We sell electronics kits to schools and hobby clubs, and we want our own three-wheel robot car chassis for line followers and small remote-controlled cars.
Buyers add their own cells, control board and sensors.

1. Volume is 20,000 a year. This is a cheap product, and cost comes first.
2. Two wheels are driven electrically. The car turns on the spot within a 300 mm circle.
3. The bare chassis is at most 180 mm long, 150 mm wide and 75 mm high, and weighs at most 250 g.
4. It carries 0.5 kg of cells and boards, roughly centred on its top. The top is at least 100 x 65 mm. Boards stand on 5 mm spacers, held by M3 or M4 screws.
5. It runs on 6 V. Fully loaded, it reaches at least 0.4 m/s on a level floor and climbs a 1 in 10 ramp. Each driven wheel gives 0.08 N m when stalled.
6. The buyer's driver board gives 1.5 A to each motor. No motor may ask for more, even when reversed at full speed. The motor leads need a way up to the top.
7. Schools keep spares of the common "TT" pattern, and these must fit:
   - output shaft 5.4 mm round with two flats 3.6 mm apart, 37 mm from tip to tip;
   - drive unit 22.5 mm high and 18.8 mm thick;
   - two 3 mm cross holes, 17.5 mm apart, 20.5 mm from the output axis.
8. It is used indoors on hard, dry floors. Children will hold the wheels still with the power on, and the drive must not break.
9. Buyers put it together, and change a wheel or a drive unit, with a cross-head screwdriver and a small spanner. No glue.

---

## What the loads come to

At the brief's limits the car weighs 0.25 + 0.5 = 0.75 kg, or 7.4 N. A 1 in 10 ramp asks for 0.74 N, and I allow 3% rolling drag, 0.22 N. On two 66 mm wheels that is 0.96 x 0.033 / 2 = 0.016 N m each. Stall, at 0.08 N m, is the load case for the gears.

Payloads get put down badly, so for strength I let all 5 N stand over any one wheel. With the chassis's own share, a wheel or the caster then carries about 6 N.

## Two driven wheels and a trailing third

A steered third wheel behind two wheels that turn together can't turn the car on the spot, and it needs its own actuator. Two independently driven wheels steer by their speed difference. The third only has to follow. A fixed skid would be cheaper, but it drags and catches on floor joints, so I use a swivel caster with 14 mm of trail.

The motors point toward the caster. Pointed the other way, they would reach 52.6 mm beyond the axle instead of the tyres' 33 mm. With the caster at the same distance, the car would grow from about 160 to 179 mm, which uses up the 180 mm limit. The caster needs 26.9 mm of swing round its swivel, 99.5 mm from the axle, and stays at least 20 mm from the motors' ends.

The deck lies on top of the gearboxes, 44.25 mm above the floor. Slung underneath, it would leave only about 20 mm for the caster, and the gearboxes would break up the top, with 33 mm free between them.

## Ratio and wheel size together

A 130-size brushed motor turns at 7,200 rpm at 6 V and stalls at 2.8 mN m. Four stages, 30/10 x 36/10 x 28/18 x 34/12, give 47.6 to 1. At 60% efficiency the wheel gets 2.8 x 47.6 x 0.6 = 80 mN m stalled and turns at 151 rpm free, or 0.52 m/s. Without the last stage the stall torque would be 0.047 N m even with no losses, which fails. At 120 to 1 the car would do 0.21 m/s, which also fails. A 45 mm wheel would give 0.36 m/s.

The ramp needs 0.016 N m against a running rating of 0.02 N m.

## Four stages on one pin and the output shaft

All three spur stages have 46 teeth of module 0.5, so they share one centre distance, 11.5 mm. The crown gear and the second compound gear turn on a 2 mm steel pin. The first compound gear turns freely on the output shaft, because another pin beyond the first would cross the motor's pinion.

At stall the last mesh carries 80 / 8.5 = 9.4 N. Over a 2.5 mm face, with a form factor of 0.3, that is 9.4 / (2.5 x 0.5 x 0.3) = 25 MPa, under half of the 60 MPa or so at which acetal yields. The first compound gear is nylon, because it rubs on an acetal shaft and meshes with acetal on both sides. The first and last meshes stay acetal on acetal and rely on their grease.

The wheel is overhung. Its 6 N acts 27.8 mm from the case's seam, so the outer journal carries about 13 N, or some 1.3 MPa. The shaft bends by 6 x 16.8 = 101 N mm where its flats begin. With a section modulus of about 9.5 mm³ that is 11 MPa.

The case is two ABS halves. Two tapping screws close the motor end, and two pressed pegs hold the nose, 31 mm away. A soft TPU strap over two hooks keeps the motor on its seat.

## Holding deck and gearbox with flat tabs

Each gearbox sits between two acrylic tabs. The inner tabs' stems pass through slots in the deck, the outer ones' through notches in its edge, and their heads hold it down. Two M3 x 30 screws go through tab, gearbox and tab. Bent steel brackets would do the same job but need a bending step. The tabs come from the same laser as the deck.

The deck between two tabs is 18.6 mm wide, 0.2 mm less than the gearbox, so the screws draw the tabs flat on the gearbox and not onto the deck's edges. The tabs' 0.2 mm of play in their slots, over 21.3 mm between tabs, lets a wheel toe by about half a degree.

The upper nut's corners stand 0.7 mm above the gearbox, so the deck has a window over each one.

The deck is 2 mm acrylic. Its narrowest unsupported section, at the cable openings, has 45.6 mm of width left. With the payload right there, treated as a beam from the axle to the trailing roller, it sees 129 N mm / 30.4 mm³ = 4.2 MPa. Acrylic breaks at about 70 MPa, but it crazes under a lasting load well below that, and the openings' 0.3 mm corners multiply the stress.

## Wheels that push on

The wheel is an ABS rim with a stretched-on rubber tyre. The tab screws' heads stand 15.1 mm from the gearbox seam, and the rim's inner face runs about 1 mm outside them. A long hub reaches back past that face to the shaft. Four small ribs in its socket are crushed onto the shaft. I estimate a push of 40 N, to be tested.

## A caster that cannot tip off its balls

The roller's contact is 14 mm behind the swivel, but the upper ball row has a radius of only 9.5 mm. On that row alone the fork would tip. A second row, at 7.1 mm radius under the fork, holds its front with about 0.27 of the load, 1.6 N. A pressed cup carries this row, and a shoulder rivet sets the swivel's play at 0.25 mm. Four 10 mm brass spacers bring the caster plate down to its height.

## How each family is made

At 40,000 gearboxes and wheels a year, moulds pay for cases, straps, gears, shafts, rims and roller. The tyres are compression moulded. Caster plate, fork and cup are pressed from steel sheet, and the two rivets are cold headed. Deck and tabs stay on the laser: they are flat, need no tool, and their hole pattern can change.

Motors, leads, gear pins, balls, screws, nuts and spacers are bought.

## Leads, building and service

The motors' solder tags face the middle of the car. Left bare, they would ask the buyer for a soldering iron, so our drive units, spares included, come with two 200 mm leads soldered on. The leads' free ends are stripped and twisted for the driver board's screw terminals, but not tinned, because solder creeps under a screw and the lead works loose. Each pair of leads goes up through a cross-shaped opening, 21 x 15 mm, close by.

The buyer drops the inner tabs through the deck, sets the gearmotors under it, adds the outer tabs and drives the screws, holding each upper nut from below. Next come spacers and caster, with the fork swung aside for each screw. The wheels go on last, with a finger behind the shaft, because they cover the tab screws. To change a gearmotor, pull its wheel, undo two screws and free its leads from the driver board.

## Check against the brief

1. Cost at 20,000 a year: not costed. Parts, moulds, laser time and assembly must be priced before release.
2. Turning circle: met, 253 mm at most.
3. Size: met, about 160 x 131.4 x 66 mm at the caster's worst angle. Mass: about 190 g by estimate, to be weighed.
4. Payload: not shown yet for the deck. It must stand loaded without crazing at the openings' corners, or these need a larger radius. Top: met, a 110 x 75.6 mm rectangle. Boards fasten to six 4.5 mm holes and two side slots. Four more holes lie over or close beside the gearboxes, where no screw head or nut fits underneath. Tab heads stand 3.2 mm proud, under the 5 mm spacers.
5. Speed: about 0.5 m/s loaded, by calculation. Ramp: the torque suffices. The drive wheels carry about half the weight, so they need a friction of 0.26; rubber on a hard, dry floor gives 0.5 or more. Stall torque: not shown. The 0.08 N m rests on the assumed 60% efficiency with no margin, so the stronger motor in point 8 is needed here too. All three to be tested.
6. Current: met, 0.5 A stalled and 1 A reversed at full speed. Lead path: met.
7. TT spares: met at shaft (5.4 mm, flats 3.6 mm apart, 37 mm long), body (22.5 x 18.8 mm) and holes (17.5 mm apart, 20.5 mm from the axis).
8. Held wheels: the teeth hold the stall torque by calculation. The shock of a sudden stop and the motor's heating are to be tested. A held motor turns 6 V x 0.5 A = 3 W into heat, which warms its 18 g by about 20 °C a minute at first, so within minutes a child can burn a finger on the can. So the need is missed until each motor, a spare's too, has a self-resetting cut-out in its leads. Before release a stall test must find one that carries the current of a climb and opens when the wheel is held. The motor must itself be slightly stronger, because the 0.08 N m leaves nothing to spare for the cut-out's resistance, and must still ask for no more than 1.5 A when reversed at full speed.
9. Glue: none, the buyer only screws parts together and pushes the wheels on. Tools: met for building the chassis, changing a wheel and fitting one of our own drive units, though the upper nuts are awkward. Missed for a bare spare drive unit: the buyer solders its leads on, and that needs a soldering iron. Before release we must find leads with small insulated clips that grip the motor's tags. One jaw has only the 1.1 mm between tag and strap to go into; the clips' hold has to be tested, and they add to the cost. The model still has the present motors, and lacks the soldered leads, the cut-outs and the leads with clips.

Weak spots:
- Acrylic is brittle, and only 3.4 mm of it is left between the cable hole and each nut window. This stays open until drop tests; if it cracks, the 14.5 mm cable hole must shrink.
- The caster swings round and nudges the car sideways when it reverses.
- The motor pinion's press fit will relax, so its bore is held between 1.95 and 2.015 mm. Its grip after hot stalls is still to be tested; if it slips, the motor's shaft and the pinion's bore both need a flat.
- A speed-sensing disc on the shaft's inner end must stay under 22 mm across, or it strikes the deck.

design.py (build123d, millimetres) builds the pieces and their assembly, and ends with product, the parts list, where each made piece names the folder of its shop programs. Its other words: bodies: what moves as one, the first standing still; joins: how the copies of a body hold; joints: a tree, each at 0 in the pose drawn; flexible: thin and springy; couples: gears, screws, belts and cables; rolls: how it runs on the floor; cables: drawn only; order: each copy with the way it comes from, and how far; show: about six seconds of the product at work; set: formed after fitting; along: threaded on before the wire is fixed; carries: the load of its use; yearly: how many are made in a year; spec: the ratings, loads, sizes and flows of such a product; drives: what moves each axis; tools: tool points with their payload; tolerances: datums, sizes and fits that matter, by piece. Part 1 of 2:

FILE: design.py
"""Three-wheel robot car chassis: an acrylic deck, two 48:1 gearmotors with their wheels, and a swivel caster."""

from math import acos, cos, degrees, pi, radians, sin, sqrt, tan

from build123d import *


DRAFT = 0.6  # degrees, on moulded walls
PLAY = 0.2  # on the diameter of moulded fits
GEAR_PLAY = 0.15  # on the diameter of gear bores, which set the meshes
END_PLAY = 0.1  # between neighbours on a gear spindle: 0.2 in all on the pin, 0.3 on the output shaft
LEAD_IN = 0.3  # chamfer on bores, pegs and the tooth ends that slide into mesh

# Screws
M3, M3_PITCH, M3_HOLE = 3, 0.5, 3.4  # ISO 273 medium
LONG_SCREW_L, SHORT_SCREW_L, PAN_HEAD, WASHER_HEAD = 30, 6, (5.6, 2.4), (6.5, 0.6)
NUT_FLATS, NUT_H = 5.5, 2.4

# Stance: x along the axle, y from the axle toward the caster
TYRE_D, TYRE_W, TRACK = 66, 25, 106
AXLE_Z = TYRE_D / 2
SEAM_X = 25.2  # each gearbox's seam and motor axis from the centre line
SWIVEL_Y = 99.5
SWIVEL_ANGLE = 32
WHEEL_ANGLES = {"left": 90, "right": 0}

# Deck and motor tabs
DECK_L, DECK_W, DECK_T, DECK_CORNER_R = 135.4, 75.6, 2, 1
DECK_FRONT, DECK_CROWN = -16, 12.7  # tip of the drive end; rise of each end's arc
DECK_MIDDLE = DECK_FRONT + DECK_L / 2
DECK_END_R = ((DECK_W / 2) ** 2 + DECK_CROWN**2) / (2 * DECK_CROWN)
DECK_HOLE_D, ROW_PITCH, ROW_YS = 4.5, 15, (1.1, 75.5)
CORNER_HOLE_PITCH = (65.5, 102.6)
CABLE_HOLE_D = 14.5
CROSS_X, CROSS_Y, CROSS_L, CROSS_W, CROSS_ARM = 9.5, 39.7, 21, 15, 7.3
SIDE_SLOT_X, SIDE_SLOT_Y, SIDE_SLOT_L, SLOT_W = 32.4, 75.8, 35.6, 4.6
BOW_SLOT_IN, BOW_SLOT_ANGLE = 5.9, 41  # centre line from the edge; arc between its ends
CUT_R = 0.3  # inside corners of the openings
TAB_T, TAB_W, TAB_DROP, TAB_FOOT_R = 2.5, 10, 14, 2
TAB_HEAD_W, TAB_HEAD_H, TAB_HEAD_R, TAB_PLAY = 15, 3.2, 1, 0.2
TAB_SLOT_W = 3.4  # takes the thickest sheet with its paper
TAB_HOLE_W, TAB_HOLE_L = 3.2, 4.4  # slotted: the head is pushed down on a deck of 1.3 to 2.7 before the screws are tightened
RELIEF_D = 0.8  # in the corners where tab and deck meet, under the head
NUT_WINDOW_W, NUT_WINDOW_L = 4.6, 6  # from the web's edge: the upper nut's corners stand 0.7 above the case and turn in it

# Gearbox: z along the output shaft from the seam toward the wheel, y toward the motor
CASE_H, CASE_NOSE, CASE_END, NOSE_R, CASE_EDGE_R = 22.5, -11, 25.8, 4.5, 0.6
INNER_DEPTH, OUTER_DEPTH, CASE_WALL = 8.6, 10.2, 1.3
NECK_D, NECK_END = 22.2, 36.8
LUG_L, LUG_W, LUG_T, LUG_HOLE_D = 5, 5, 2.4, 2.5
MOUNT_Y, MOUNT_PITCH, MOUNT_HOLE_D = 20.5, 17.5, 3.1
CASE_SCREW_D, CASE_SCREW_L, CASE_SCREW_HEAD, CASE_SCREW_Y, CASE_SCREW_PITCH = 1.7, 14, (3.2, 1.4), 23, 10.6
CASE_SCREW_HOLE_D, CASE_SINK_D, CASE_SINK, PILOT_D, PILOT_L = 2.1, 3.6, 2, 1.3, 6.5
PEG_D, PEG_L, PEG_PITCH, PEG_Y, PEG_HOLE_L, PEG_BOSS_D, PEG_SOCKET_D = 1.6, 3, 17, -8.3, 7, 2.4, 3.6
PEG_HOLE_FLATS = 1.57  # a hexagon, without draft where its flats grip the round peg by 0.03 and hold the nose shut
STUD_D, STUD_H, STUD_EDGE_R = 4.2, 1.8, 0.5  # locating boss, over the gear pin
COLLAR_D, COLLAR_H = 7.4, 0.4  # round the shaft, on the wheel's side
HOOK_Y, HOOK_W, HOOK_L, HOOK_H, HOOK_LIP = 30.6, 4.4, 1.6, 2.3, 0.7
HOOK_WINDOW = 1.2  # lets the mould form the hook's lip
GEAR_ROOM_R = CASE_H / 2 - CASE_WALL
ROOM_CORNERS = [(GEAR_ROOM_R, 17.8), (7.6, 17.8), (3.2, 21.4), (3.2, 23.8)]  # round the screw bosses
JOURNAL_D, JOURNAL_BOSS_D, PIN_BOSS_D, INNER_JOURNAL_Z = 5.65, 8, 4.6, 5.8
POST_D, POST_BORE, POST_Y = 8.6, 6.4, 2  # takes the wheel's inward thrust, through the idler
PIN_D, PIN_L, PIN_FOOT, PIN_PLAY, PIN_FLOAT = 2, 18, -7.35, 0.05, 0.5  # trapped between two blind seats
DECK_Z = AXLE_Z + CASE_H / 2  # the deck lies on the gearboxes, and the tabs' heads hold it down on both sides of each
CASE_FACE_XS = (SEAM_X - INNER_DEPTH, SEAM_X + OUTER_DEPTH)
WEB_XS = (CASE_FACE_XS[0] + TAB_PLAY / 2, CASE_FACE_XS[1] - TAB_PLAY / 2)  # the deck between two tabs, which lie flat on the gearbox and clear its edges

# Gear train, 30/10 x 36/10 x 28/18 x 34/12 = 47.6, the nominal 48:1
MODULE, PRESSURE_ANGLE, TOOTH_THINNING, ROOT_ROUND = 0.5, 20, 0.05, 0.12
PINION, CROWN, CROWN_PINION, IDLER, IDLER_PINION, COMPOUND, COMPOUND_PINION, OUTPUT = 10, 30, 10, 36, 18, 28, 12, 34
# Shift, addendum and dedendum in modules. The wheels' teeth are long, so that they stay in mesh with all the bearings' play taken up
TOOTH_FORMS = {CROWN_PINION: (0.35, 0.95, 1.35), IDLER: (-0.35, 1.15, 1.25), IDLER_PINION: (0.1, 1, 1.35),
               COMPOUND: (-0.1, 1.15, 1.25), COMPOUND_PINION: (0.35, 0.95, 1.35), OUTPUT: (-0.35, 1.15, 1.25)}
PINION_FORM = (0, 0.95, 1.35)  # the motor's pinion passes through the seat of the motor's boss
RATIO = CROWN / PINION * IDLER / CROWN_PINION * COMPOUND / IDLER_PINION * OUTPUT / COMPOUND_PINION
PIN_Y = MODULE * (OUTPUT + COMPOUND_PINION) / 2
PINION_Y, PINION_L, PINION_BORE = 18.2, 5, 1.98  # a light press; the knurl's crests bite 0.03 deep
PINION_BORE_BAND = [-0.03, 0.035]  # held by the core pin and gauged, so that the widest bore still grips the knurl
# The pinion presses the crown's back onto the case's boss. There the mesh has 0.2 of backlash and 0.27 under the tips,
# so it stays free through the crown's whole end play
CROWN_BACK, CROWN_FACE, CROWN_TIPS, CROWN_SHOULDER, CROWN_SHOULDER_D = -4.5, -3.3, -2.1, -1.6, 6.4
CROWN_TOOTH = [(7, 0.25, 0.7), (7.7, 0.3, 1.3), (8.3, 0.15, 1.4)]  # radius, width at the tip, width at the root; eased at both ends, it bears in the middle
IDLER_Z, IDLER_W = -1.2, 2.2
COMPOUND_Z, COMPOUND_W = 3.4, 1.8
OUTPUT_Z, OUTPUT_W, THRUST_Z = 5.7, 2.5, 8.4
SHAFT_D, SHAFT_FLATS, SHAFT_FROM, SHAFT_L, FLAT_L, SHAFT_CORE_D = 5.4, 3.6, -18.5, 37, 7.5, 1.9
SHAFT_TO = SHAFT_FROM + SHAFT_L
IDLER_SEAT_D = SHAFT_D + 2 * (OUTPUT_Z - SHAFT_FROM - FLAT_L) * tan(radians(DRAFT))  # the shaft thickens toward its gear by the draft
# Each half from its seam: outer face, end of the journal, end of the pin's boss, floor of the pin's seat; and its bosses at the pegs
OUTER_HALF = (OUTER_DEPTH, THRUST_Z + END_PLAY, THRUST_Z + END_PLAY, PIN_FOOT + PIN_L + PIN_FLOAT / 2, PEG_SOCKET_D)
INNER_HALF = (INNER_DEPTH, INNER_JOURNAL_Z, -CROWN_BACK, PIN_FLOAT / 2 - PIN_FOOT, PEG_BOSS_D)

# 130-size motor: z from its front face toward the end cap, tags on +y
MOTOR_Y, MOTOR_D, MOTOR_FLATS, MOTOR_L = 25.2, 20.1, 15.1, 25
MOTOR_PLAY, BOSS_PLAY = 0.2, 0.1  # the bearing boss centres the motor, and the flats keep it from turning
CAN_L, CAN_WALL, BOSS_D, BOSS_L, CAP_BOSS_D = 19.6, 0.6, 6.15, 1.6, 10
CAP_KEY_W, CAP_KEY_L, CAP_GROOVE_D, CAP_WALL = 4, 1.5, 3, 1.2
MOTOR_SHAFT_D, MOTOR_SHAFT_OUT, MOTOR_SHAFT_BACK = 2, 7.2, 2.4
KNURL_TEETH, KNURL_D, KNURL_ROOT_D, KNURL_L = 12, 2.04, 1.94, 3.5  # straight knurl under the pinion
TAG_X, TAG_D, TAG_HOLE_D, BRUSH_T, BRUSH_W, BRUSH_Z = 5.8, 2.2, 1.1, 0.3, 1.6, 21.8
BUSH_D, BUSH_L = 4.8, 1.8
MAGNET_BORE, MAGNET_Z, MAGNET_L, MAGNET_GAP = 13.6, 3.5, 13, 7
CORE_D, CORE_Z, CORE_L, CORE_HUB_D, POLE_W, POLE_SHOE, POLE_SLOT = 13, 5, 10, 4.4, 2.2, 1, 1.8
COIL_R, COIL_T = (2.3, 4.6), 1.8
COMMUTATOR_D, COMMUTATOR_Z, COMMUTATOR_L = 3.6, 18.2, 5.4
STRAP_T, STRAP_W, STRAP_BEND_R, STRAP_EYE_W, STRAP_EYE_L, STRAP_BAR = 1, 9.4, 2.6, 5, 5, 2
STRAP_PAD_T, STRAP_PAD_W, STRAP_PAD_L = 1.4, 10.4, 9  # each end is thicker and wider round its eye
STRAP_BACK_W = 13  # round the cap's boss
STRAP_EYE_Y = HOOK_Y + 0.4  # moulded short, so that it pulls the motor onto its seat

# Wheel: z along the axle from the tyre's middle, outward
RIM_D, RIM_W, FLANGE_T, BARREL_D, RIM_BORE = 51.6, 23.4, 1.2, 49.4, 46.8
RIM_MOUTH_R = 1.2  # recessed in the tyre and rounded, the rim runs 1.1 clear of the motor screws' heads
RIM_RING_D, RIM_RING_Z = 41.4, (8.2, 10)
SPOKES, SPOKE_Z, SPOKE_ROOT_R, SPOKE_TIP_W, SPOKE_BLEND_R = 5, (9, 11.2), 10.2, 3.4, 1.5
DISH_D, DISH_FLOOR, DISH_WALL, HUB_CAP_D, HUB_CAP_Z = 16, 7, 1.6, 9, 10.4
WHEEL_NUT_D, WHEEL_NUT_R, WHEEL_NUT_H = 1.5, 5.6, 1.4
RIB_T, RIB_EDGE = 1.3, [(3.4, 4.4), (20, 3), (23.8, 0.5)]  # radius and height of a rib's free edge, from the hub to the barrel
HUB_D, HUB_CORE_D, SOCKET_L = 8.8, 3.2, 7.4
SOCKET_D, SOCKET_FLATS = SHAFT_D + PLAY, SHAFT_FLATS + PLAY  # at the mouth; with their draft the walls still clear the TT shaft by 0.05 at the floor
CRUSH_D, CRUSH_L, CRUSH_GAPS = 0.6, 4, (3.5, 5.3)  # four ribs close it to the TT wheel's 3.5 x 5.3, and grip with about 40 N
WHEEL_Z = TRACK / 2 - SEAM_X
HUB_END = SHAFT_TO - SOCKET_L - WHEEL_Z
TREAD_DEPTH, SHOULDER_R, TYRE_WALL = 0.7, 4, 2.2
BEAD_W, BEAD_H, BEAD_STRETCH = 1.8, 2.4, 1  # the beads are moulded 2% under the barrel, and lie behind its flanges
TREAD_PITCHES, BLOCK_L, BLOCK_SLANT, BLOCK_SPAN, SHOULDER_BLOCK_SPAN = 25, 5.6, -24, (1, 5.6), (7.5, 11.8)
SEAM_W, SEAM_H, SIDE_RING_R = 0.4, 0.2, 28.4  # fine ridges round the middle of the tread and round each sidewall

# Caster: z up from the floor, the roller trailing toward +y
PILLAR_L, PILLAR_FLATS, PILLAR_MOUTH_D = 10, 5, 3.3
PLATE_Z = DECK_Z - PILLAR_L
STEEL_T, CUP_T = 1, 0.8
CASTER_PITCH, PLATE_HOLE_D, PLATE_CORNER_R, PLATE_WAIST = (29.6, 23.4), 4, 4, 32
BALL_D, RACE_R, SWIVEL_PLAY = 2.5, 1.35, 0.25  # the races stay soft: a ball carries 0.6 N at the rated load
UPPER_BALLS, UPPER_BALL_R, LOWER_BALLS = 22, 9.5, 16
# A pressed section runs outward from the axis as (straight, radius at mid-thickness, turn upward)
PLATE_WAVE = [(0, 1.3, 50), (0, RACE_R + STEEL_T / 2, -110), (0, 1.1, 130), (0.6, 1.5, -70)]
FORK_STEP = 40
FORK_WAVE = [(0, RACE_R + STEEL_T / 2, -FORK_STEP), (0, RACE_R + STEEL_T / 2, FORK_STEP)]
CUP_WAVE = [(0, 1, -40), (0, RACE_R + CUP_T / 2, 90), (0, 1, -50)]
LOWER_BALL_R = UPPER_BALL_R - (2 * RACE_R + STEEL_T) * sin(radians(FORK_STEP))
CUP_D = 20.4
FORK_D, FORK_W, FORK_TAPER, FORK_BACK, FORK_BEND_R, FORK_HOLE_D = 24.6, 18.2, 22, 12.3, 2.5, 7.5
FORK_SKIRT, FORK_SKIRT_Y, FORK_EYE_R = 4.2, -4, 4.2
KINGPIN_HEAD_D, KINGPIN_HEAD_T, KINGPIN_SHOULDER_D, KINGPIN_D, KINGPIN_SET_D, KINGPIN_SET_T = 9.8, 1.5, 6, 4.5, 7, 1.3
RIVET_PLAY = 0.15
TRAIL, ROLLER_D, ROLLER_W, ROLLER_EDGE_R, ROLLER_CROWN = 14, 25.6, 14, 1.5, 0.8
ROLLER_HUB_D, ROLLER_HUB_W, ROLLER_RIM, ROLLER_WEB = 8.4, 15.2, 2.8, 2.4  # the hub leaves room between the legs for the gate's stub on its end
AXLE_D, AXLE_HEAD_D, AXLE_HEAD_T, AXLE_CURL_D, AXLE_CURL_T, AXLE_HOLLOW_D = 4, 7.5, 1.7, 6.6, 1.2, 2.6


def sweep_of(wave):
    """How far a pressed wave runs outward, and how far it rises."""
    run = rise = heading = 0
    for straight, radius, turn in wave:
        bend, after = radius if turn > 0 else -radius, heading + radians(turn)
        run += straight * cos(heading) + bend * (sin(after) - sin(heading))
        rise += straight * sin(heading) + bend * (cos(heading) - cos(after))
        heading = after
    return run, rise


# Heights of the swivel's stack, at the middle of each sheet and ball; FORK_TOP is the fork's upper face
PLATE_WELL_Z = PLATE_Z - STEEL_T / 2 - sweep_of(PLATE_WAVE)[1]
PLATE_TO_RACE = sweep_of([PLATE_WAVE[0], (0, PLATE_WAVE[1][1], -PLATE_WAVE[0][2])])
UPPER_BALL_Z = PLATE_WELL_Z + PLATE_TO_RACE[1] - (STEEL_T + BALL_D) / 2
FORK_TOP = UPPER_BALL_Z - BALL_D / 2
FORK_BOSS_Z = FORK_TOP - STEEL_T / 2 - sweep_of(FORK_WAVE)[1]
LOWER_BALL_Z = FORK_BOSS_Z - (STEEL_T + BALL_D) / 2 - SWIVEL_PLAY
CUP_TO_RACE = sweep_of([CUP_WAVE[0], (0, CUP_WAVE[1][1], -CUP_WAVE[0][2])])
CUP_SEAT_Z = LOWER_BALL_Z - (CUP_T + BALL_D) / 2 - CUP_TO_RACE[1]


# ---------------------------------------------------------------- deck and tabs

def tab_seats():
    """One drive's cuts in the deck, about its screws: the inner tab's slot with the nut's window, and the outer tab's notch."""
    (inner, outer), length = WEB_XS, TAB_W + TAB_PLAY
    with BuildSketch() as seats:
        with Locations((inner, 0)):
            Rectangle(TAB_SLOT_W, length, align=(Align.MAX, Align.CENTER))
            Rectangle(NUT_WINDOW_L, NUT_WINDOW_W, align=(Align.MAX, Align.CENTER))
        fillet([v for v in seats.vertices() if v.X < inner - 1], CUT_R)
        with Locations((outer, 0)):
            Rectangle(TAB_SLOT_W, length, align=(Align.MIN, Align.CENTER))
        with Locations((inner - RELIEF_D / 2, 0), (outer + RELIEF_D / 2, 0)), GridLocations(0, length, 1, 2):
            Circle(RELIEF_D / 2)
    return seats.sketch


def deck_sketch():
    seats = tab_seats()
    half, corner = DECK_W / 2, DECK_L / 2 - DECK_CROWN
    with BuildSketch() as deck:
        with BuildLine():
            ThreePointArc((-half, DECK_MIDDLE - corner), (0, DECK_FRONT), (half, DECK_MIDDLE - corner))
            Line((half, DECK_MIDDLE - corner), (half, DECK_MIDDLE + corner))
            ThreePointArc((half, DECK_MIDDLE + corner), (0, DECK_FRONT + DECK_L), (-half, DECK_MIDDLE + corner))
            Line((-half, DECK_MIDDLE + corner), (-half, DECK_MIDDLE - corner))
        make_face()
        fillet(deck.vertices(), DECK_CORNER_R)
        with Locations(*[(0, y) for y in ROW_YS]), GridLocations(ROW_PITCH, 0, 3, 1):
            Circle(DECK_HOLE_D / 2, mode=Mode.SUBTRACT)
        with Locations((0, DECK_MIDDLE)), GridLocations(*CORNER_HOLE_PITCH, 2, 2):
            Circle(DECK_HOLE_D / 2, mode=Mode.SUBTRACT)
        with Locations((0, SWIVEL_Y)), GridLocations(*CASTER_PITCH, 2, 2):
            Circle(M3_HOLE / 2, mode=Mode.SUBTRACT)
        with Locations((0, MOUNT_Y)):
            Circle(CABLE_HOLE_D / 2, mode=Mode.SUBTRACT)
            with PolarLocations(0, 2):
                add(seats, mode=Mode.SUBTRACT)
        with BuildSketch(mode=Mode.PRIVATE) as cross:
            Rectangle(CROSS_ARM, CROSS_L)
            Rectangle(CROSS_W, CROSS_ARM)
            fillet(cross.vertices(), CUT_R)
        with Locations((-CROSS_X, CROSS_Y), (CROSS_X, CROSS_Y)):
            add(cross.sketch, mode=Mode.SUBTRACT)
        with Locations((-SIDE_SLOT_X, SIDE_SLOT_Y), (SIDE_SLOT_X, SIDE_SLOT_Y)):
            SlotOverall(SIDE_SLOT_L, SLOT_W, rotation=90, mode=Mode.SUBTRACT)
        with BuildLine(mode=Mode.PRIVATE) as bow:
            CenterArc((0, DECK_FRONT + DECK_END_R), DECK_END_R - BOW_SLOT_IN, -90 - BOW_SLOT_ANGLE / 2, BOW_SLOT_ANGLE)
        SlotArc(bow.edge(), SLOT_W, mode=Mode.SUBTRACT)
    return deck.sketch


def make_deck():
    with BuildPart() as deck:
        extrude(deck_sketch(), DECK_T)
    return deck.part


def tab_sketch():
    """The origin lies midway between the two screw holes."""
    seat = DECK_Z + DECK_T - AXLE_Z
    with BuildSketch() as tab:
        with Locations((0, -TAB_DROP)):
            Rectangle(TAB_W, TAB_DROP + seat, align=(Align.CENTER, Align.MIN))
        fillet(tab.vertices().group_by(Axis.Y)[0], TAB_FOOT_R)
        with Locations((0, seat + TAB_HEAD_H / 2)):
            RectangleRounded(TAB_HEAD_W, TAB_HEAD_H, TAB_HEAD_R)
        with Locations((0, seat - RELIEF_D / 2)), GridLocations(TAB_W, 0, 2, 1):
            Circle(RELIEF_D / 2, mode=Mode.SUBTRACT)
        with GridLocations(0, MOUNT_PITCH, 1, 2):
            SlotOverall(TAB_HOLE_L, TAB_HOLE_W, rotation=90, mode=Mode.SUBTRACT)
    return tab.sketch


def make_motor_tab():
    with BuildPart() as tab:
        extrude(tab_sketch(), TAB_T)
    return tab.part


# ---------------------------------------------------------------- gearbox case and strap

def flatted(diameter, flats):
    """A circle with two flats, which face along y."""
    with BuildSketch() as section:
        Circle(diameter / 2)
        Rectangle(2 * diameter, flats, mode=Mode.INTERSECT)
    return section.sketch


def drafted_hole(diameter, depth):
    """A cored hole from z = 0 upward, which narrows by the draft."""
    with BuildPart() as pin:
        Cone(diameter / 2, diameter / 2 - depth * tan(radians(DRAFT)), depth, align=(Align.CENTER, Align.CENTER, Align.MIN))
    return pin.part


def case_body(depth):
    """The solid outside of a case half, which rises from the seam at z = 0."""
    with BuildPart() as body:
        with BuildSketch(Plane.XZ.offset(-NECK_END)):
            add(flatted(NECK_D, 2 * INNER_DEPTH))
        extrude(amount=NECK_END - CASE_END + CASE_WALL)
        with BuildSketch():
            Rectangle(2 * NECK_D, 2 * NECK_END)
        extrude(amount=depth + 1, taper=DRAFT, mode=Mode.INTERSECT)
        with BuildPart() as box:
            with BuildSketch() as outline:
                with Locations((0, CASE_NOSE)):
                    Rectangle(CASE_H, CASE_END - CASE_NOSE, align=(Align.CENTER, Align.MIN))
                fillet(outline.vertices().group_by(Axis.Y)[0], NOSE_R)
            extrude(amount=depth, taper=DRAFT)
            fillet(box.faces().sort_by(Axis.Z)[-1].edges().sort_by(Axis.Y)[:-1], CASE_EDGE_R)
    return body.part


def case_room(depth, journal_z, pin_z, peg_boss):
    """What the core leaves hollow in a case half: gear room, motor seat, and the window under the strap hook."""
    ceiling, lean = depth - CASE_WALL, tan(radians(DRAFT))
    with BuildPart() as room:
        with BuildSketch(Plane.XZ.offset(-NECK_END - 1)):
            add(flatted(MOTOR_D + MOTOR_PLAY, MOTOR_FLATS + MOTOR_PLAY))
        extrude(amount=NECK_END - CASE_END + 3)
        with BuildSketch():
            with Locations((0, MOTOR_Y - lean * MOTOR_FLATS / 2)):
                Rectangle(2 * NECK_D, NECK_END, align=(Align.CENTER, Align.MIN))
        extrude(amount=depth, taper=DRAFT, mode=Mode.INTERSECT)
        with BuildPart() as gear_room:
            with BuildSketch() as plan:
                side = [(GEAR_ROOM_R, CASE_NOSE + CASE_WALL), *ROOM_CORNERS]
                Polygon(*side, *[(-x, y) for x, y in side[::-1]], align=None)
                with Locations((0, PEG_Y - NOSE_R / 2)), GridLocations(PEG_PITCH + NOSE_R, 0, 2, 1):
                    RectangleRounded(peg_boss + NOSE_R, peg_boss + NOSE_R, peg_boss / 2, mode=Mode.SUBTRACT)
                across, along = plan.vertices().group_by(Axis.X), plan.vertices().group_by(Axis.Y)
                fillet(across[0] + across[-1] + along[0] + along[-1], CASE_EDGE_R)
            extrude(amount=ceiling)
            draft(gear_room.faces().sort_by(Axis.Z)[1:-1], Plane.XY, DRAFT)
            fillet(gear_room.faces().sort_by(Axis.Z)[-1].edges(), CASE_WALL / 4)
        with BuildSketch(Plane.XZ.offset(-MOTOR_Y - 1)):
            Circle((BOSS_D + BOSS_PLAY) / 2)
            Rectangle(MOTOR_D, MOTOR_D, align=(Align.CENTER, Align.MIN), mode=Mode.INTERSECT)
        extrude(amount=CASE_WALL + 2)
        for y, diameter, z in ((0, JOURNAL_BOSS_D, journal_z), (PIN_Y, PIN_BOSS_D, pin_z)):
            with BuildSketch(Plane.XY.offset(ceiling)):
                with Locations((0, y)):
                    Circle(diameter / 2)
            extrude(amount=z - ceiling, taper=2 * DRAFT, mode=Mode.SUBTRACT)
        with Locations((0, HOOK_Y, MOTOR_FLATS / 2 - 1)):
            Box(HOOK_W, HOOK_WINDOW, INNER_DEPTH + STRAP_PAD_T + END_PLAY - MOTOR_FLATS / 2 + 1, align=(Align.CENTER, Align.MAX, Align.MIN))
    return room.part


def case_half(depth, journal_z, pin_z, pin_end, peg_boss):
    """What both halves share: shell, strap hook, journal, gear pin's seat and mounting holes."""
    lip_z, top = INNER_DEPTH + STRAP_PAD_T + END_PLAY, INNER_DEPTH + HOOK_H
    with BuildPart() as half:
        add(case_body(depth))
        with BuildSketch(Plane.YZ):
            Polygon((HOOK_Y, INNER_DEPTH), (HOOK_Y + HOOK_L, INNER_DEPTH), (HOOK_Y + HOOK_L / 2, top), (HOOK_Y - HOOK_LIP, top),
                    (HOOK_Y - HOOK_LIP, lip_z), (HOOK_Y, lip_z), align=None)
        extrude(amount=HOOK_W / 2, both=True)
        if pin_end > depth:
            with BuildSketch(Plane.XY.offset(depth)):
                with Locations((0, PIN_Y)):
                    Circle(STUD_D / 2)
            extrude(amount=STUD_H, taper=3 * DRAFT)
            fillet(half.edges().group_by(Axis.Z)[-1], STUD_EDGE_R)
            with Locations((0, 0, depth)):
                Cylinder(COLLAR_D / 2, COLLAR_H, align=(Align.CENTER, Align.CENTER, Align.MIN))
        add(case_room(depth, journal_z, pin_z, peg_boss), mode=Mode.SUBTRACT)
        with Locations(Plane.XY.offset(journal_z).reverse()):
            CounterSinkHole(JOURNAL_D / 2, JOURNAL_D / 2 + LEAD_IN, depth)
        with Locations(Plane.XY.offset(pin_z).reverse()), Locations((0, -PIN_Y)):
            CounterSinkHole((PIN_D + PIN_PLAY) / 2, PIN_D / 2 + LEAD_IN, pin_end - pin_z)
        with Locations((0, MOUNT_Y, 0)), GridLocations(MOUNT_PITCH, 0, 2, 1):
            add(drafted_hole(MOUNT_HOLE_D + 2 * depth * tan(radians(DRAFT)), depth), mode=Mode.SUBTRACT)
    return half.part


def lug_notch():
    """The room in the outer half's nose for the root of the inner half's lug."""
    with BuildPart() as notch:
        with Locations((0, CASE_NOSE, 0)):
            Box(LUG_W + PLAY, 3 * CASE_WALL, (LUG_T + PLAY) / 2, align=(Align.CENTER, Align.CENTER, Align.MIN))
    return notch.part


def make_outer_case():
    with BuildPart() as case:
        add(case_half(*OUTER_HALF))
        with Locations((0, CASE_SCREW_Y, 0)), GridLocations(CASE_SCREW_PITCH, 0, 2, 1):
            add(drafted_hole(CASE_SCREW_HOLE_D, OUTER_DEPTH), mode=Mode.SUBTRACT)
            with Locations((0, 0, OUTER_DEPTH)):
                Hole(CASE_SINK_D / 2, CASE_SINK)
        with BuildSketch(Plane.XY.offset(PEG_L)) as peg_holes:
            with Locations((0, PEG_Y)), GridLocations(PEG_PITCH, 0, 2, 1):
                RegularPolygon(PEG_HOLE_FLATS / 2, 6, major_radius=False)
        extrude(amount=PEG_HOLE_L - PEG_L, taper=DRAFT, mode=Mode.SUBTRACT)
        extrude(peg_holes.sketch, -PEG_L, mode=Mode.SUBTRACT)
        with Locations((0, PEG_Y, 0)), GridLocations(PEG_PITCH, 0, 2, 1):
            Cone(PEG_D / 2 + LEAD_IN, PEG_D / 2 - LEAD_IN, 2 * LEAD_IN, align=(Align.CENTER, Align.CENTER, Align.MIN), mode=Mode.SUBTRACT)
        add(lug_notch(), mode=Mode.SUBTRACT)
    return case.part


def make_inner_case():
    with BuildPart() as case:
        add(case_half(*INNER_HALF))
        # Thrust post round the journal, open toward the crown gear
        with BuildSketch(Plane.XY.offset(INNER_DEPTH - CASE_WALL)):
            Circle(POST_D / 2)
            Circle(POST_BORE / 2, mode=Mode.SUBTRACT)
            with Locations((0, POST_Y)):
                Rectangle(POST_D, POST_D, align=(Align.CENTER, Align.MIN), mode=Mode.SUBTRACT)
        extrude(amount=END_PLAY - IDLER_Z - INNER_DEPTH + CASE_WALL, taper=DRAFT)
        # Nose lug, astride the seam, with its full thickness rooted in the wall
        with BuildSketch(Plane.XY.offset(-LUG_T / 2)) as lug:
            with Locations((0, CASE_NOSE - LUG_L)):
                Rectangle(LUG_W, LUG_L + CASE_WALL - END_PLAY, align=(Align.CENTER, Align.MIN))
            fillet(lug.vertices().group_by(Axis.Y)[0], CASE_EDGE_R)
            with Locations((0, CASE_NOSE - LUG_L / 2)):
                Circle(LUG_HOLE_D / 2, mode=Mode.SUBTRACT)
        extrude(amount=LUG_T)
        with Locations((0, CASE_SCREW_Y, 0)), GridLocations(CASE_SCREW_PITCH, 0, 2, 1):
            Cylinder(PILOT_D / 2, PILOT_L, align=(Align.CENTER, Align.CENTER, Align.MIN), mode=Mode.SUBTRACT)
        with Locations((0, PEG_Y, 0)), GridLocations(PEG_PITCH, 0, 2, 1):
            Cylinder(PEG_D / 2, PEG_L, align=(Align.CENTER, Align.CENTER, Align.MAX))
        chamfer(case.edges().group_by(Axis.Z)[0], LEAD_IN)
    return case.part


def strap_loop(grow):
    """The room inside the strap's U, seen along x, grown by so much."""
    with BuildSketch(Plane.YZ) as loop:
        with Locations((HOOK_Y - STRAP_BAR - 1, 0)):
            Rectangle(MOTOR_Y + MOTOR_L + grow - HOOK_Y + STRAP_BAR + 1, 2 * (INNER_DEPTH + grow), align=(Align.MIN, Align.CENTER))
        fillet(loop.vertices().group_by(Axis.X)[-1], STRAP_BEND_R + grow)
    return loop.sketch


def make_motor_strap():
    back = MOTOR_Y + MOTOR_L
    with BuildPart() as strap:
        extrude(strap_loop(STRAP_T), STRAP_BACK_W / 2, both=True)
        with Locations((0, HOOK_Y - STRAP_BAR, 0)):
            Box(STRAP_BACK_W, STRAP_PAD_L, 2 * (INNER_DEPTH + STRAP_PAD_T), align=(Align.CENTER, Align.MIN, Align.CENTER))
        extrude(strap_loop(0), STRAP_BACK_W / 2, both=True, mode=Mode.SUBTRACT)
        with BuildSketch() as legs:
            with Locations((0, HOOK_Y - STRAP_BAR)):
                Rectangle(STRAP_W, back, align=(Align.CENTER, Align.MIN))
                Rectangle(STRAP_PAD_W, STRAP_PAD_L, align=(Align.CENTER, Align.MIN))
            fillet(legs.vertices().group_by(Axis.Y)[0], STRAP_BAR)
            with Locations((0, STRAP_EYE_Y)):
                Rectangle(STRAP_EYE_W, STRAP_EYE_L, align=(Align.CENTER, Align.MIN), mode=Mode.SUBTRACT)
        extrude(amount=CASE_H, both=True, mode=Mode.INTERSECT)
        with BuildSketch(Plane.XZ.offset(-back)):
            Circle(STRAP_BACK_W / 2)
        extrude(amount=-STRAP_T)
        with BuildSketch(Plane.XZ.offset(-back)):
            Circle((CAP_BOSS_D + PLAY) / 2)
        extrude(amount=2 * STRAP_T, both=True, mode=Mode.SUBTRACT)
    return strap.part


# ---------------------------------------------------------------- gears

def polar(radius, angle):
    return radius * cos(angle), radius * sin(angle)


def gear_sketch(teeth, form):
    """Involute teeth with their profile shift; one tooth points along +x."""
    pitch, angle = MODULE * teeth / 2, radians(PRESSURE_ANGLE)
    shift, addendum, dedendum = form
    base, root, tip = pitch * cos(angle), pitch + MODULE * (shift - dedendum), pitch + MODULE * (shift + addendum)

    def half_tooth(radius):
        roll = acos(min(1, base / radius))
        return (pi / 2 + 2 * shift * tan(angle) - TOOTH_THINNING / MODULE) / teeth + tan(angle) - angle - tan(roll) + roll

    foot = root + ROOT_ROUND
    start = base if base > foot + ROOT_ROUND / 2 else foot
    flank = [start, (start + tip) / 2, tip]
    with BuildSketch() as gear:
        with BuildLine():
            for middle in (2 * pi * k / teeth for k in range(teeth)):
                for side in (-1, 1):
                    ThreePointArc(*[polar(r, middle + side * half_tooth(r)) for r in flank])
                    if start > foot:
                        Line(*[polar(r, middle + side * half_tooth(start)) for r in (foot, start)])
                Line(*[polar(tip, middle + side * half_tooth(tip)) for side in (-1, 1)])
                ThreePointArc(polar(foot, middle + half_tooth(start)), polar(root, middle + pi / teeth), polar(foot, middle + 2 * pi / teeth - half_tooth(start)))
        make_face()
    return gear.sketch


def tooth_lead_in(teeth, form, end, way=1):
    """The ring that chamfers the teeth at z = end, where they slide into mesh going that way along z."""
    tip = MODULE * (teeth / 2 + form[0] + form[1])
    with BuildPart() as ring:
        with BuildSketch(Plane.XZ):
            Polygon((tip - LEAD_IN, end), (tip + LEAD_IN, end), (tip + LEAD_IN, end - 2 * way * LEAD_IN), align=None)
        revolve(axis=Axis.Z)
    return ring.part


def gear_bore(z, end, spindle, draft=0):
    """A running bore with a lead-in at each mouth. spindle is the diameter at the end that goes on first; the bore narrows from there by the draft."""
    wide = (spindle + GEAR_PLAY) / 2
    narrow = wide - (end - z - 2 * LEAD_IN) * tan(radians(draft))
    with BuildPart() as bore:
        with BuildSketch(Plane.XZ):
            Polygon((0, z), (narrow + LEAD_IN, z), (narrow, z + LEAD_IN), (wide, end - LEAD_IN), (wide + LEAD_IN, end), (0, end), align=None)
        revolve(axis=Axis.Z)
    return bore.part


def make_pinion():
    with BuildPart() as pinion:
        extrude(gear_sketch(PINION, PINION_FORM), PINION_L)
        add(tooth_lead_in(PINION, PINION_FORM, 0, -1), mode=Mode.SUBTRACT)
        with Locations((0, 0, PINION_L)):
            CounterSinkHole(PINION_BORE / 2, PINION_BORE / 2 + 0.2)
    return pinion.part


def make_crown_gear():
    outside, end = CROWN_TOOTH[-1][0], COMPOUND_Z - END_PLAY
    with BuildPart() as tooth:
        for radius, tip, root in CROWN_TOOTH:
            with BuildSketch(Plane.YZ.offset(sqrt(radius**2 - (root / 2) ** 2) - 0.01)):
                Polygon((-root / 2, CROWN_FACE), (root / 2, CROWN_FACE), (tip / 2, CROWN_TIPS), (-tip / 2, CROWN_TIPS), align=None)
        loft(ruled=True)
    with BuildPart() as crown:
        with BuildSketch(Plane.XZ):
            Polygon((0, CROWN_BACK), (outside, CROWN_BACK), (outside, CROWN_FACE), (CROWN_SHOULDER_D / 2, CROWN_FACE),
                    (CROWN_SHOULDER_D / 2, CROWN_SHOULDER), (0, CROWN_SHOULDER), align=None)
        revolve(axis=Axis.Z)
        with PolarLocations(0, CROWN):
            add(tooth.part)
        with BuildSketch(Plane.XY.offset(CROWN_SHOULDER)):
            add(gear_sketch(CROWN_PINION, TOOTH_FORMS[CROWN_PINION]))
        extrude(amount=end - CROWN_SHOULDER)
        add(tooth_lead_in(CROWN_PINION, TOOTH_FORMS[CROWN_PINION], end), mode=Mode.SUBTRACT)
        add(gear_bore(CROWN_BACK, end, PIN_D), mode=Mode.SUBTRACT)
    return crown.part


def double_gear(wheel, pinion, z, width, end, spindle, draft=0):
    with BuildPart() as gear:
        with BuildSketch(Plane.XY.offset(z)):
            add(gear_sketch(wheel, TOOTH_FORMS[wheel]))
        extrude(amount=width)
        with BuildSketch(Plane.XY.offset(z + width)):
            add(gear_sketch(pinion, TOOTH_FORMS[pinion]))
        extrude(amount=end - z - width)
        add(tooth_lead_in(pinion, TOOTH_FORMS[pinion], end), mode=Mode.SUBTRACT)
        add(gear_bore(z, end, spindle, draft), mode=Mode.SUBTRACT)
    return gear.part


def make_idler_gear():
    """The first compound gear, which turns freely on the output shaft."""
    return double_gear(IDLER, IDLER_PINION, IDLER_Z, IDLER_W, OUTPUT_Z - END_PLAY, IDLER_SEAT_D, DRAFT)


def make_compound_gear():
    return double_gear(COMPOUND, COMPOUND_PINION, COMPOUND_Z, COMPOUND_W, THRUST_Z, PIN_D)


def make_output_shaft():
    """Both ends are the TT standard's 5.4 shaft with two flats."""
    with BuildPart() as shaft:
        with BuildSketch(Plane.XZ):
            lean = tan(radians(DRAFT))
            Polygon((SHAFT_CORE_D / 2, SHAFT_FROM), (SHAFT_D / 2, SHAFT_FROM), (SHAFT_D / 2, SHAFT_FROM + FLAT_L), (IDLER_SEAT_D / 2, OUTPUT_Z),
                    (SHAFT_D / 2 + (SHAFT_TO - FLAT_L - THRUST_Z) * lean, THRUST_Z), (SHAFT_D / 2, SHAFT_TO - FLAT_L), (SHAFT_D / 2, SHAFT_TO),
                    (SHAFT_CORE_D / 2, SHAFT_TO), (SHAFT_CORE_D / 2 - SHAFT_L / 2 * lean, SHAFT_FROM + SHAFT_L / 2), align=None)
        revolve(axis=Axis.Z)
        with Locations((0, 0, SHAFT_FROM + FLAT_L / 2), (0, 0, SHAFT_TO - FLAT_L / 2)), GridLocations(SHAFT_FLATS + SHAFT_D, 0, 2, 1):
            Box(SHAFT_D, SHAFT_D, FLAT_L, mode=Mode.SUBTRACT)
        ends = shaft.faces().sort_by(Axis.Z)
        chamfer(ends[0].outer_wire().edges() + ends[-1].outer_wire().edges(), LEAD_IN)
        with BuildSketch(Plane.XY.offset(OUTPUT_Z)):
            add(gear_sketch(OUTPUT, TOOTH_FORMS[OUTPUT]))
            Circle(SHAFT_FLATS / 2, mode=Mode.SUBTRACT)
        extrude(amount=OUTPUT_W)
        with BuildSketch(Plane.XY.offset(OUTPUT_Z + OUTPUT_W)):
            Circle(JOURNAL_BOSS_D / 2)
            Circle(SHAFT_FLATS / 2, mode=Mode.SUBTRACT)
        extrude(amount=THRUST_Z - OUTPUT_Z - OUTPUT_W)
    return shaft.part


# ---------------------------------------------------------------- motor (bought, with its inside)

def make_motor_can():
    with BuildPart() as can:
        extrude(flatted(MOTOR_D, MOTOR_FLATS), CAN_L)
        fillet(can.edges().group_by(Axis.Z)[0], CAN_WALL)
        Cylinder(BOSS_D / 2, BOSS_L, align=(Align.CENTER, Align.CENTER, Align.MAX))
        with BuildSketch(Plane.XY.offset(CAN_WALL)):
            add(flatted(MOTOR_D - 2 * CAN_WALL, MOTOR_FLATS - 2 * CAN_WALL))
        extrude(amount=CAN_L, mode=Mode.SUBTRACT)
        with Locations((0, 0, CAN_WALL)):
            CounterBoreHole(MOTOR_SHAFT_D / 2 + 0.3, BUSH_D / 2, BUSH_L)
        with Locations((0, 0, CAN_L)):
            Box(2 * MOTOR_D, CAP_KEY_W, 2 * CAP_KEY_L, mode=Mode.SUBTRACT)
    return can.part


def make_motor_brush():
    """A leaf that bears on the commutator, with its solder tag outside the cap."""
    touch, flat = COMMUTATOR_D / 2, MOTOR_FLATS / 2
    with BuildPart() as brush:
        with BuildSketch(Plane.XY.offset(-BRUSH_W / 2)):
            edge = [(touch, -1.5), (touch, 1.5), (TAG_X, 4.5), (TAG_X, flat + 0.5)]
            Polygon(*[(x + BRUSH_T, y - BRUSH_T / 2 * (0 < k < 3)) for k, (x, y) in enumerate(edge)], *edge[::-1], align=None)
        extrude(amount=BRUSH_W)
        with BuildSketch(Plane.YZ.offset(TAG_X)):
            with Locations((flat + TAG_D / 2, 0)):
                Circle(TAG_D / 2)
                Circle(TAG_HOLE_D / 2, mode=Mode.SUBTRACT)
        extrude(amount=BRUSH_T)
    return brush.part


BRUSH_PLACES = [Pos(0, 0, BRUSH_Z) * Rot(0, turn, 0) for turn in (0, 180)]


def make_motor_cap():
    brush = make_motor_brush()
    with BuildPart() as cap:
        with BuildSketch(Plane.XY.offset(CAN_L)):
            add(flatted(MOTOR_D, MOTOR_FLATS))
        extrude(amount=MOTOR_L - CAN_L)
        fillet(cap.edges().group_by(Axis.Z)[-1], 1)
        with BuildSketch(Plane.XY.offset(CAN_L)):
            Circle(MOTOR_D / 2)
            Rectangle(2 * MOTOR_D, CAP_KEY_W, mode=Mode.INTERSECT)
            add(flatted(MOTOR_D - 2 * CAN_WALL, MOTOR_FLATS - 2 * CAN_WALL))
        extrude(amount=-CAP_KEY_L)
        with Locations((0, 0, MOTOR_L)):
            Cylinder(CAP_BOSS_D / 2, BOSS_L, align=(Align.CENTER, Align.CENTER, Align.MIN))
        with BuildSketch(Plane.XY.offset(MOTOR_L - CAP_WALL)):
            add(flatted(MOTOR_D - 2 * (CAN_WALL + CAP_WALL), MOTOR_FLATS - 2 * (CAN_WALL + CAP_WALL)))
        extrude(amount=-MOTOR_L, mode=Mode.SUBTRACT)
        with Locations(Plane.XY.offset(MOTOR_L - CAP_WALL).reverse()):
            CounterBoreHole(MOTOR_SHAFT_D / 2 + 0.2, BUSH_D / 2, BUSH_L)
        with Locations((0, 0, MOTOR_L)), GridLocations(MOTOR_D, 0, 2, 1):
            Hole(CAP_GROOVE_D / 2)
        with Locations(*BRUSH_PLACES):
            add(brush, mode=Mode.SUBTRACT)
    return cap.part


def make_motor_bush():
    with BuildPart() as bush:
        Cylinder(BUSH_D / 2, BUSH_L, align=(Align.CENTER, Align.CENTER, Align.MIN))
        Hole(MOTOR_SHAFT_D / 2 + 0.02, 2 * BUSH_L)
    return bush.part


def make_motor_magnet():
    with BuildPart() as magnet:
        with BuildSketch():
            add(flatted(MOTOR_D - 2 * CAN_WALL, MOTOR_FLATS - 2 * CAN_WALL))
            Circle(MAGNET_BORE / 2, mode=Mode.SUBTRACT)
            with Locations((MAGNET_GAP / 2, 0)):
                Rectangle(MOTOR_D, MOTOR_D, align=(Align.MIN, Align.CENTER), mode=Mode.INTERSECT)
        extrude(amount=MAGNET_L)
    return magnet.part


def make_motor_rotor():
    """Shaft, thrust sleeves, three-pole lamination stack and commutator."""
    with BuildPart() as rotor:
        with Locations((0, 0, -MOTOR_SHAFT_OUT)):
            Cylinder(MOTOR_SHAFT_D / 2, MOTOR_SHAFT_OUT + MOTOR_L + MOTOR_SHAFT_BACK, align=(Align.CENTER, Align.CENTER, Align.MIN))
        ends = rotor.edges().group_by(Axis.Z)
        chamfer(ends[0] + ends[-1], 0.2)
        with BuildSketch(Plane.XY.offset(PINION_Y - MOTOR_Y + (PINION_L - KNURL_L) / 2)) as knurl:
            Polygon(*[polar((KNURL_D, KNURL_ROOT_D)[k % 2] / 2, k * pi / KNURL_TEETH) for k in range(2 * KNURL_TEETH)], align=None)
        with Locations((0, 0, PINION_Y - MOTOR_Y + PINION_L / 2)):
            Cylinder(MOTOR_SHAFT_D, KNURL_L, mode=Mode.SUBTRACT)
        extrude(knurl.sketch, KNURL_L)
        with Locations((0, 0, CAN_WALL + END_PLAY)):
            Cylinder(COMMUTATOR_D / 2, COMMUTATOR_Z + COMMUTATOR_L - CAN_WALL, align=(Align.CENTER, Align.CENTER, Align.MIN))
        with Locations((0, 0, COMMUTATOR_Z)):
            Cylinder(COMMUTATOR_D, 1)
        with BuildSketch(Plane.XY.offset(CORE_Z)):
            Circle(CORE_D / 2)
            Circle(CORE_D / 2 - POLE_SHOE, mode=Mode.SUBTRACT)
            with PolarLocations(CORE_D / 2, 3, 60):
                Rectangle(CORE_D / 2, POLE_SLOT, mode=Mode.SUBTRACT)
            with PolarLocations(0, 3):
                Rectangle((CORE_D - POLE_SHOE) / 2, POLE_W, align=(Align.MIN, Align.CENTER))
            Circle(CORE_HUB_D / 2)
        extrude(amount=CORE_L)
    return rotor.part


def make_motor_coil():
    with BuildPart() as coil:
        with BuildSketch(Plane.YZ.offset(COIL_R[0])):
            RectangleRounded(POLE_W + 2 * COIL_T, CORE_L + 2 * COIL_T, COIL_T)
            Rectangle(POLE_W, CORE_L, mode=Mode.SUBTRACT)
        extrude(amount=COIL_R[1] - COIL_R[0])
    return coil.part


# ---------------------------------------------------------------- wheel

def make_rim():
    side, lean = RIM_W / 2, tan(radians(DRAFT))
    dish_back = DISH_FLOOR - DISH_WALL
    with BuildPart() as rim:
        # Barrel with a flange for each tyre bead, and the ring that the spokes meet
        with BuildSketch(Plane.XZ) as barrel:
            Polygon((RIM_BORE / 2, -side), (RIM_D / 2, -side), (RIM_D / 2, FLANGE_T - side), (BARREL_D / 2, FLANGE_T - side),
                    (BARREL_D / 2, side - FLANGE_T), (RIM_D / 2, side - FLANGE_T), (RIM_D / 2, side), (RIM_BORE / 2, side),
                    (RIM_BORE / 2 - 0.4, RIM_RING_Z[1]), (RIM_RING_D / 2, RIM_RING_Z[1]), (RIM_RING_D / 2, RIM_RING_Z[0]),
                    (RIM_BORE / 2 - RIM_W * lean, RIM_RING_Z[0]), align=None)
            faces = barrel.vertices().group_by(Axis.Y)
            ring = [v for v in barrel.vertices() if RIM_RING_D / 2 < v.X < RIM_BORE / 2 - 0.1]
            fillet(faces[-1] + ring + [faces[0].sort_by(Axis.X)[-1]], 0.5)
            fillet(barrel.vertices().sort_by_distance((RIM_BORE / 2, -side, 0))[0], RIM_MOUTH_R)
        revolve(axis=Axis.Z)
        # Star of spokes
        with BuildSketch(Plane.XY.offset(SPOKE_Z[0])) as star:
            tip_r = RIM_BORE / 2 + 0.2
            corners = [(tip_r, -SPOKE_TIP_W / 2 / tip_r), (tip_r, SPOKE_TIP_W / 2 / tip_r), (SPOKE_ROOT_R, pi / SPOKES)]
            Polygon(*[polar(r, a + 2 * pi * k / SPOKES) for k in range(SPOKES) for r, a in corners], align=None)
            fillet(star.vertices().sort_by_distance((0, 0, 0))[:SPOKES], SPOKE_BLEND_R)
        extrude(amount=SPOKE_Z[1] - SPOKE_Z[0])
        # A rib behind each spoke, which deepens toward the barrel
        with BuildPart():
            (root_r, root_z), (end_r, end_z) = RIB_EDGE[0], RIB_EDGE[-1]
            with BuildSketch(Plane.XY.offset(SPOKE_Z[0])):
                with PolarLocations(root_r, SPOKES):
                    Rectangle(end_r - root_r, RIB_T, align=(Align.MIN, Align.CENTER))
            extrude(amount=end_z - SPOKE_Z[0], taper=DRAFT)
            with BuildSketch(Plane.XZ):
                Polygon((0, root_z), (0, -side), (end_r, -side), *RIB_EDGE[::-1], align=None)
            revolve(axis=Axis.Z, mode=Mode.SUBTRACT)
        # Hub and dish
        with BuildSketch(Plane.XZ) as hub:
            Polygon((0, HUB_END), (HUB_D / 2 - 0.3, HUB_END), (HUB_D / 2, HUB_END + 0.3), (HUB_D / 2 + (dish_back - HUB_END) * lean, dish_back),
                    (DISH_D / 2, dish_back), (DISH_D / 2 + DISH_WALL, SPOKE_Z[0]), (0, SPOKE_Z[0]), align=None)
            fillet(hub.vertices().group_by(Axis.Y)[2], DISH_WALL / 2)
        revolve(axis=Axis.Z)
        with BuildSketch(Plane.XZ):
            Polygon((HUB_CAP_D / 2, DISH_FLOOR), (DISH_D / 2 - 1, DISH_FLOOR), (DISH_D / 2, SPOKE_Z[1]), (0, SPOKE_Z[1]), (0, HUB_CAP_Z),
                    (HUB_CAP_D / 2 - 0.6, HUB_CAP_Z), (HUB_CAP_D / 2 - 0.2, HUB_CAP_Z - 0.4), align=None)
        revolve(axis=Axis.Z, mode=Mode.SUBTRACT)
        with Locations((0, 0, DISH_FLOOR)), PolarLocations(WHEEL_NUT_R, SPOKES):
            Cylinder(WHEEL_NUT_D / 2, WHEEL_NUT_H, align=(Align.CENTER, Align.CENTER, Align.MIN))
        # Socket for the shaft, with a lead-in, the core behind it, and crush ribs
        with BuildSketch(Plane.XY.offset(HUB_END)):
            add(flatted(SOCKET_D, SOCKET_FLATS), rotation=90)
        extrude(amount=SOCKET_L, taper=DRAFT, mode=Mode.SUBTRACT)
        chamfer(rim.faces().sort_by(Axis.Z)[0].inner_wires()[0].edges(), 0.4)
        with Locations((0, 0, HUB_END + SOCKET_L)):
            add(drafted_hole(HUB_CORE_D, HUB_CAP_Z - DISH_WALL - HUB_END - SOCKET_L), mode=Mode.SUBTRACT)
            with Locations(*[polar((CRUSH_GAPS[k % 2] + CRUSH_D) / 2, k * pi / 2) for k in range(4)]):
                Cylinder(CRUSH_D / 2, CRUSH_L, align=(Align.CENTER, Align.CENTER, Align.MAX))
    return rim.part


def tyre_section(sunk, side, corner):
    """Half the tyre's solid section, out to a crown that lies so far under the tread and to that sidewall."""
    with BuildSketch() as section:
        Circle(TYRE_D / 2 - sunk)
        with Locations((BARREL_D / 2 - BEAD_STRETCH / 2, 0)):
            Rectangle(TYRE_D, 2 * side, align=(Align.MIN, Align.CENTER), mode=Mode.INTERSECT)
        fillet([v for v in section.vertices().group_by(Axis.X)[1] if abs(v.Y) > 1], corner)
    return section.sketch


def tyre_room():
    """The section of the air inside the tyre, with the gap between its beads."""
    bead = RIM_W / 2 - FLANGE_T - BEAD_W
    with BuildSketch() as room:
        add(tyre_section(TREAD_DEPTH + TYRE_WALL, TYRE_W / 2 - TYRE_WALL, SHOULDER_R - TYRE_WALL))
        with Locations((BARREL_D / 2 + BEAD_H, 0)):
            Rectangle(TYRE_D, TYRE_D, align=(Align.MAX, Align.CENTER), mode=Mode.SUBTRACT)
            Rectangle(2 * BEAD_H, 2 * bead, align=(Align.MAX, Align.CENTER))
        behind = room.vertices().group_by(Axis.Y)
        fillet(behind[0] + behind[-1], 0.5)
    return room.sketch

def make_tyre():
    half_pitch = 180 / TREAD_PITCHES
    with BuildPart() as envelope:
        with BuildSketch(Plane.XZ):
            add(tyre_section(0, TYRE_W / 2 + 0.3, SHOULDER_R + TREAD_DEPTH))
            add(tyre_section(TREAD_DEPTH + 0.5, TYRE_W / 2 - 0.4, SHOULDER_R), mode=Mode.SUBTRACT)
        revolve(axis=Axis.Z)
    # One pitch of tread: on each side a slanted block and a square shoulder block, the sides half a pitch apart
    blocks = []
    for side, turn in ((1, 0), (-1, half_pitch)):
        near, far = BLOCK_SPAN
        slant = (far - near) * tan(radians(BLOCK_SLANT)) / 2
        with BuildPart() as pair:
            with BuildSketch(Plane.YZ.offset(TYRE_D / 2 - 8)):
                Polygon((slant - BLOCK_L / 2, side * near), (slant + BLOCK_L / 2, side * near), (BLOCK_L / 2 - slant, side * far),
                        (-BLOCK_L / 2 - slant, side * far), align=None)
                with Locations((-slant, side * sum(SHOULDER_BLOCK_SPAN) / 2)):
                    Rectangle(BLOCK_L, SHOULDER_BLOCK_SPAN[1] - SHOULDER_BLOCK_SPAN[0])
            extrude(amount=9, dir=(1, 0, 0))
            add(envelope.part, mode=Mode.INTERSECT)
        blocks += [Rot(0, 0, turn) * block for block in pair.solids()]
    with BuildPart() as tyre:
        with BuildSketch(Plane.XZ):
            # The ridges, then the carcass
            with Locations((SIDE_RING_R, 0)):
                Rectangle(SEAM_W, 2 * TYRE_W)
                Rectangle(TYRE_D, SEAM_W, align=(Align.MIN, Align.CENTER))
            add(tyre_section(TREAD_DEPTH - SEAM_H, TYRE_W / 2 + SEAM_H, SHOULDER_R + SEAM_H), mode=Mode.INTERSECT)
            add(tyre_section(TREAD_DEPTH, TYRE_W / 2, SHOULDER_R))
            add(tyre_room(), mode=Mode.SUBTRACT)
            with Locations((RIM_D / 2, 0)), GridLocations(0, RIM_W - 2 * FLANGE_T + TYRE_W / 4, 1, 2):
                Rectangle(RIM_D / 4, TYRE_W / 4, align=(Align.MAX, Align.CENTER), mode=Mode.SUBTRACT)
        revolve(axis=Axis.Z)
        with PolarLocations(0, TREAD_PITCHES):
            add(blocks)
    return tyre.part


# ---------------------------------------------------------------- caster

def pressed_solid(wave, flat_r, z, lift, out_r, to_z):
    """All that lies between a pressed face and the level to_z. The sheet's middle is flat at z out to flat_r,
    then follows the wave and runs on to out_r; the face lies lift above it."""
    with BuildPart() as solid:
        with BuildSketch(Plane.XZ):
            with BuildLine():
                edge = Line((0, z + lift), (flat_r, z + lift))
                for straight, radius, turn in wave:
                    if straight:
                        edge = Line(edge @ 1, edge @ 1 + (edge % 1) * straight)
                    edge = JernArc(edge @ 1, edge % 1, radius - lift * (1 if turn > 0 else -1), turn)
                Polyline(edge @ 1, (out_r, (edge @ 1).Y), (out_r, to_z), (0, to_z), (0, z + lift))
            make_face()
        revolve(axis=Axis.Z)
    return solid.part


def plate_form(lift, to_z):
    return pressed_solid(PLATE_WAVE, UPPER_BALL_R - PLATE_TO_RACE[0], PLATE_WELL_Z, lift, PLATE_WAIST, to_z)


def cup_form(lift, to_z):
    return pressed_solid(CUP_WAVE, LOWER_BALL_R - CUP_TO_RACE[0], CUP_SEAT_Z, lift, CUP_D, to_z)


def plate_sketch():
    """Four eyes, straight along the long sides and hollowed along the short ones."""
    x, y = (pitch / 2 for pitch in CASTER_PITCH)
    waist = PLATE_WAIST / 2
    inset = waist - x
    hollow = (inset**2 + y**2 - PLATE_CORNER_R**2) / (2 * (PLATE_CORNER_R - inset))
    touch = Vector(x, y) + Vector(inset + hollow, -y).normalized() * PLATE_CORNER_R
    with BuildSketch() as plate:
        with BuildLine() as quarter:
            Line((0, y + PLATE_CORNER_R), (x, y + PLATE_CORNER_R))
            RadiusArc((x, y + PLATE_CORNER_R), touch, PLATE_CORNER_R)
            RadiusArc(touch, (waist, 0), -hollow)
            mirror(about=Plane.XZ)
            mirror(about=Plane.YZ)
        make_face()
    return plate.sketch


def make_caster_plate():
    with BuildPart() as plate:
        add(plate_form(STEEL_T / 2, 0))
        add(plate_form(-STEEL_T / 2, 0), mode=Mode.SUBTRACT)
        extrude(plate_sketch(), DECK_Z, dir=(0, 0, 1), mode=Mode.INTERSECT)
        with Locations((0, 0, PLATE_Z)):
            Hole((KINGPIN_D + RIVET_PLAY) / 2)
            with GridLocations(*CASTER_PITCH, 2, 2):
                Hole(PLATE_HOLE_D / 2)
    return plate.part


def make_retaining_cup():
    with BuildPart() as cup:
        add(cup_form(CUP_T / 2, 0))
        add(cup_form(-CUP_T / 2, 0), mode=Mode.SUBTRACT)
        Cylinder(CUP_D / 2, 2 * DECK_Z, mode=Mode.INTERSECT)
        with Locations((0, 0, PLATE_Z)):
            Hole((KINGPIN_SHOULDER_D + RIVET_PLAY) / 2)
    return cup.part


def fork_form(inset):
    """The solid under the fork's outer face (inset 0) or its inner face: round in front, narrowing to two parallel legs."""
    radius, half, taper, tail = FORK_D / 2 - inset, FORK_W / 2 - inset, radians(FORK_TAPER), TRAIL + 3 * FORK_EYE_R
    shoulder, knee = polar(radius, taper), (half, (radius - half * cos(taper)) / sin(taper))
    with BuildPart() as form:
        with BuildSketch() as plan:
            with BuildLine():
                ThreePointArc((-shoulder[0], shoulder[1]), (0, -radius), shoulder)
                Polyline(shoulder, knee, (half, tail), (-half, tail), (-half, knee[1]), (-shoulder[0], shoulder[1]))
            make_face()
            fillet(plan.vertices().group_by(Axis.Y)[1], FORK_BEND_R + inset)
        extrude(amount=FORK_TOP - inset, dir=(0, 0, 1))
        fillet(form.edges().group_by(Axis.Z)[-1].sort_by(Axis.Y)[:-1], FORK_BEND_R - inset)
        add(pressed_solid(FORK_WAVE, LOWER_BALL_R, FORK_BOSS_Z, STEEL_T / 2 - inset, UPPER_BALL_R + 0.1, FORK_TOP - 2 * STEEL_T))
    return form.part


def fork_side_sketch():
    """The trimmed outline from the side: a short skirt in front, and legs that slant back to the axle."""
    eye, front, back = Vector(TRAIL, ROLLER_D / 2), Vector(FORK_SKIRT_Y, FORK_TOP - FORK_SKIRT), Vector(FORK_BACK, FORK_TOP - FORK_BEND_R)
    front_touch, back_touch = (eye + (p - eye).normalized().rotate(Axis.Z, way * degrees(acos(FORK_EYE_R / (p - eye).length))) * FORK_EYE_R
                               for p, way in ((front, 1), (back, -1)))
    with BuildSketch(Plane.YZ) as side:
        with BuildLine():
            Polyline(back_touch, back, (FORK_BACK, PLATE_Z), (-FORK_D, PLATE_Z), (-FORK_D, front.Y), front, front_touch)
            ThreePointArc(front_touch, eye - Vector(0, FORK_EYE_R), back_touch)
        make_face()
        fillet(side.vertices().sort_by_distance(front)[0], 2 * FORK_EYE_R)
    return side.sketch


def make_caster_fork():
    with BuildPart() as fork:
        add(fork_form(0))
        add(fork_form(STEEL_T), mode=Mode.SUBTRACT)
        extrude(fork_side_sketch(), FORK_D, both=True, mode=Mode.INTERSECT)
        with Locations((0, 0, PLATE_Z)):
            Hole(FORK_HOLE_D / 2)
        with Locations(Plane.YZ.offset(FORK_D)), Locations((TRAIL, ROLLER_D / 2)):
            Hole((AXLE_D + RIVET_PLAY) / 2, 2 * FORK_D)
    return fork.part


KINGPIN_SEAT = CUP_SEAT_Z - CUP_T / 2
KINGPIN_SHOULDER_L = PLATE_WELL_Z - STEEL_T / 2 - KINGPIN_SEAT
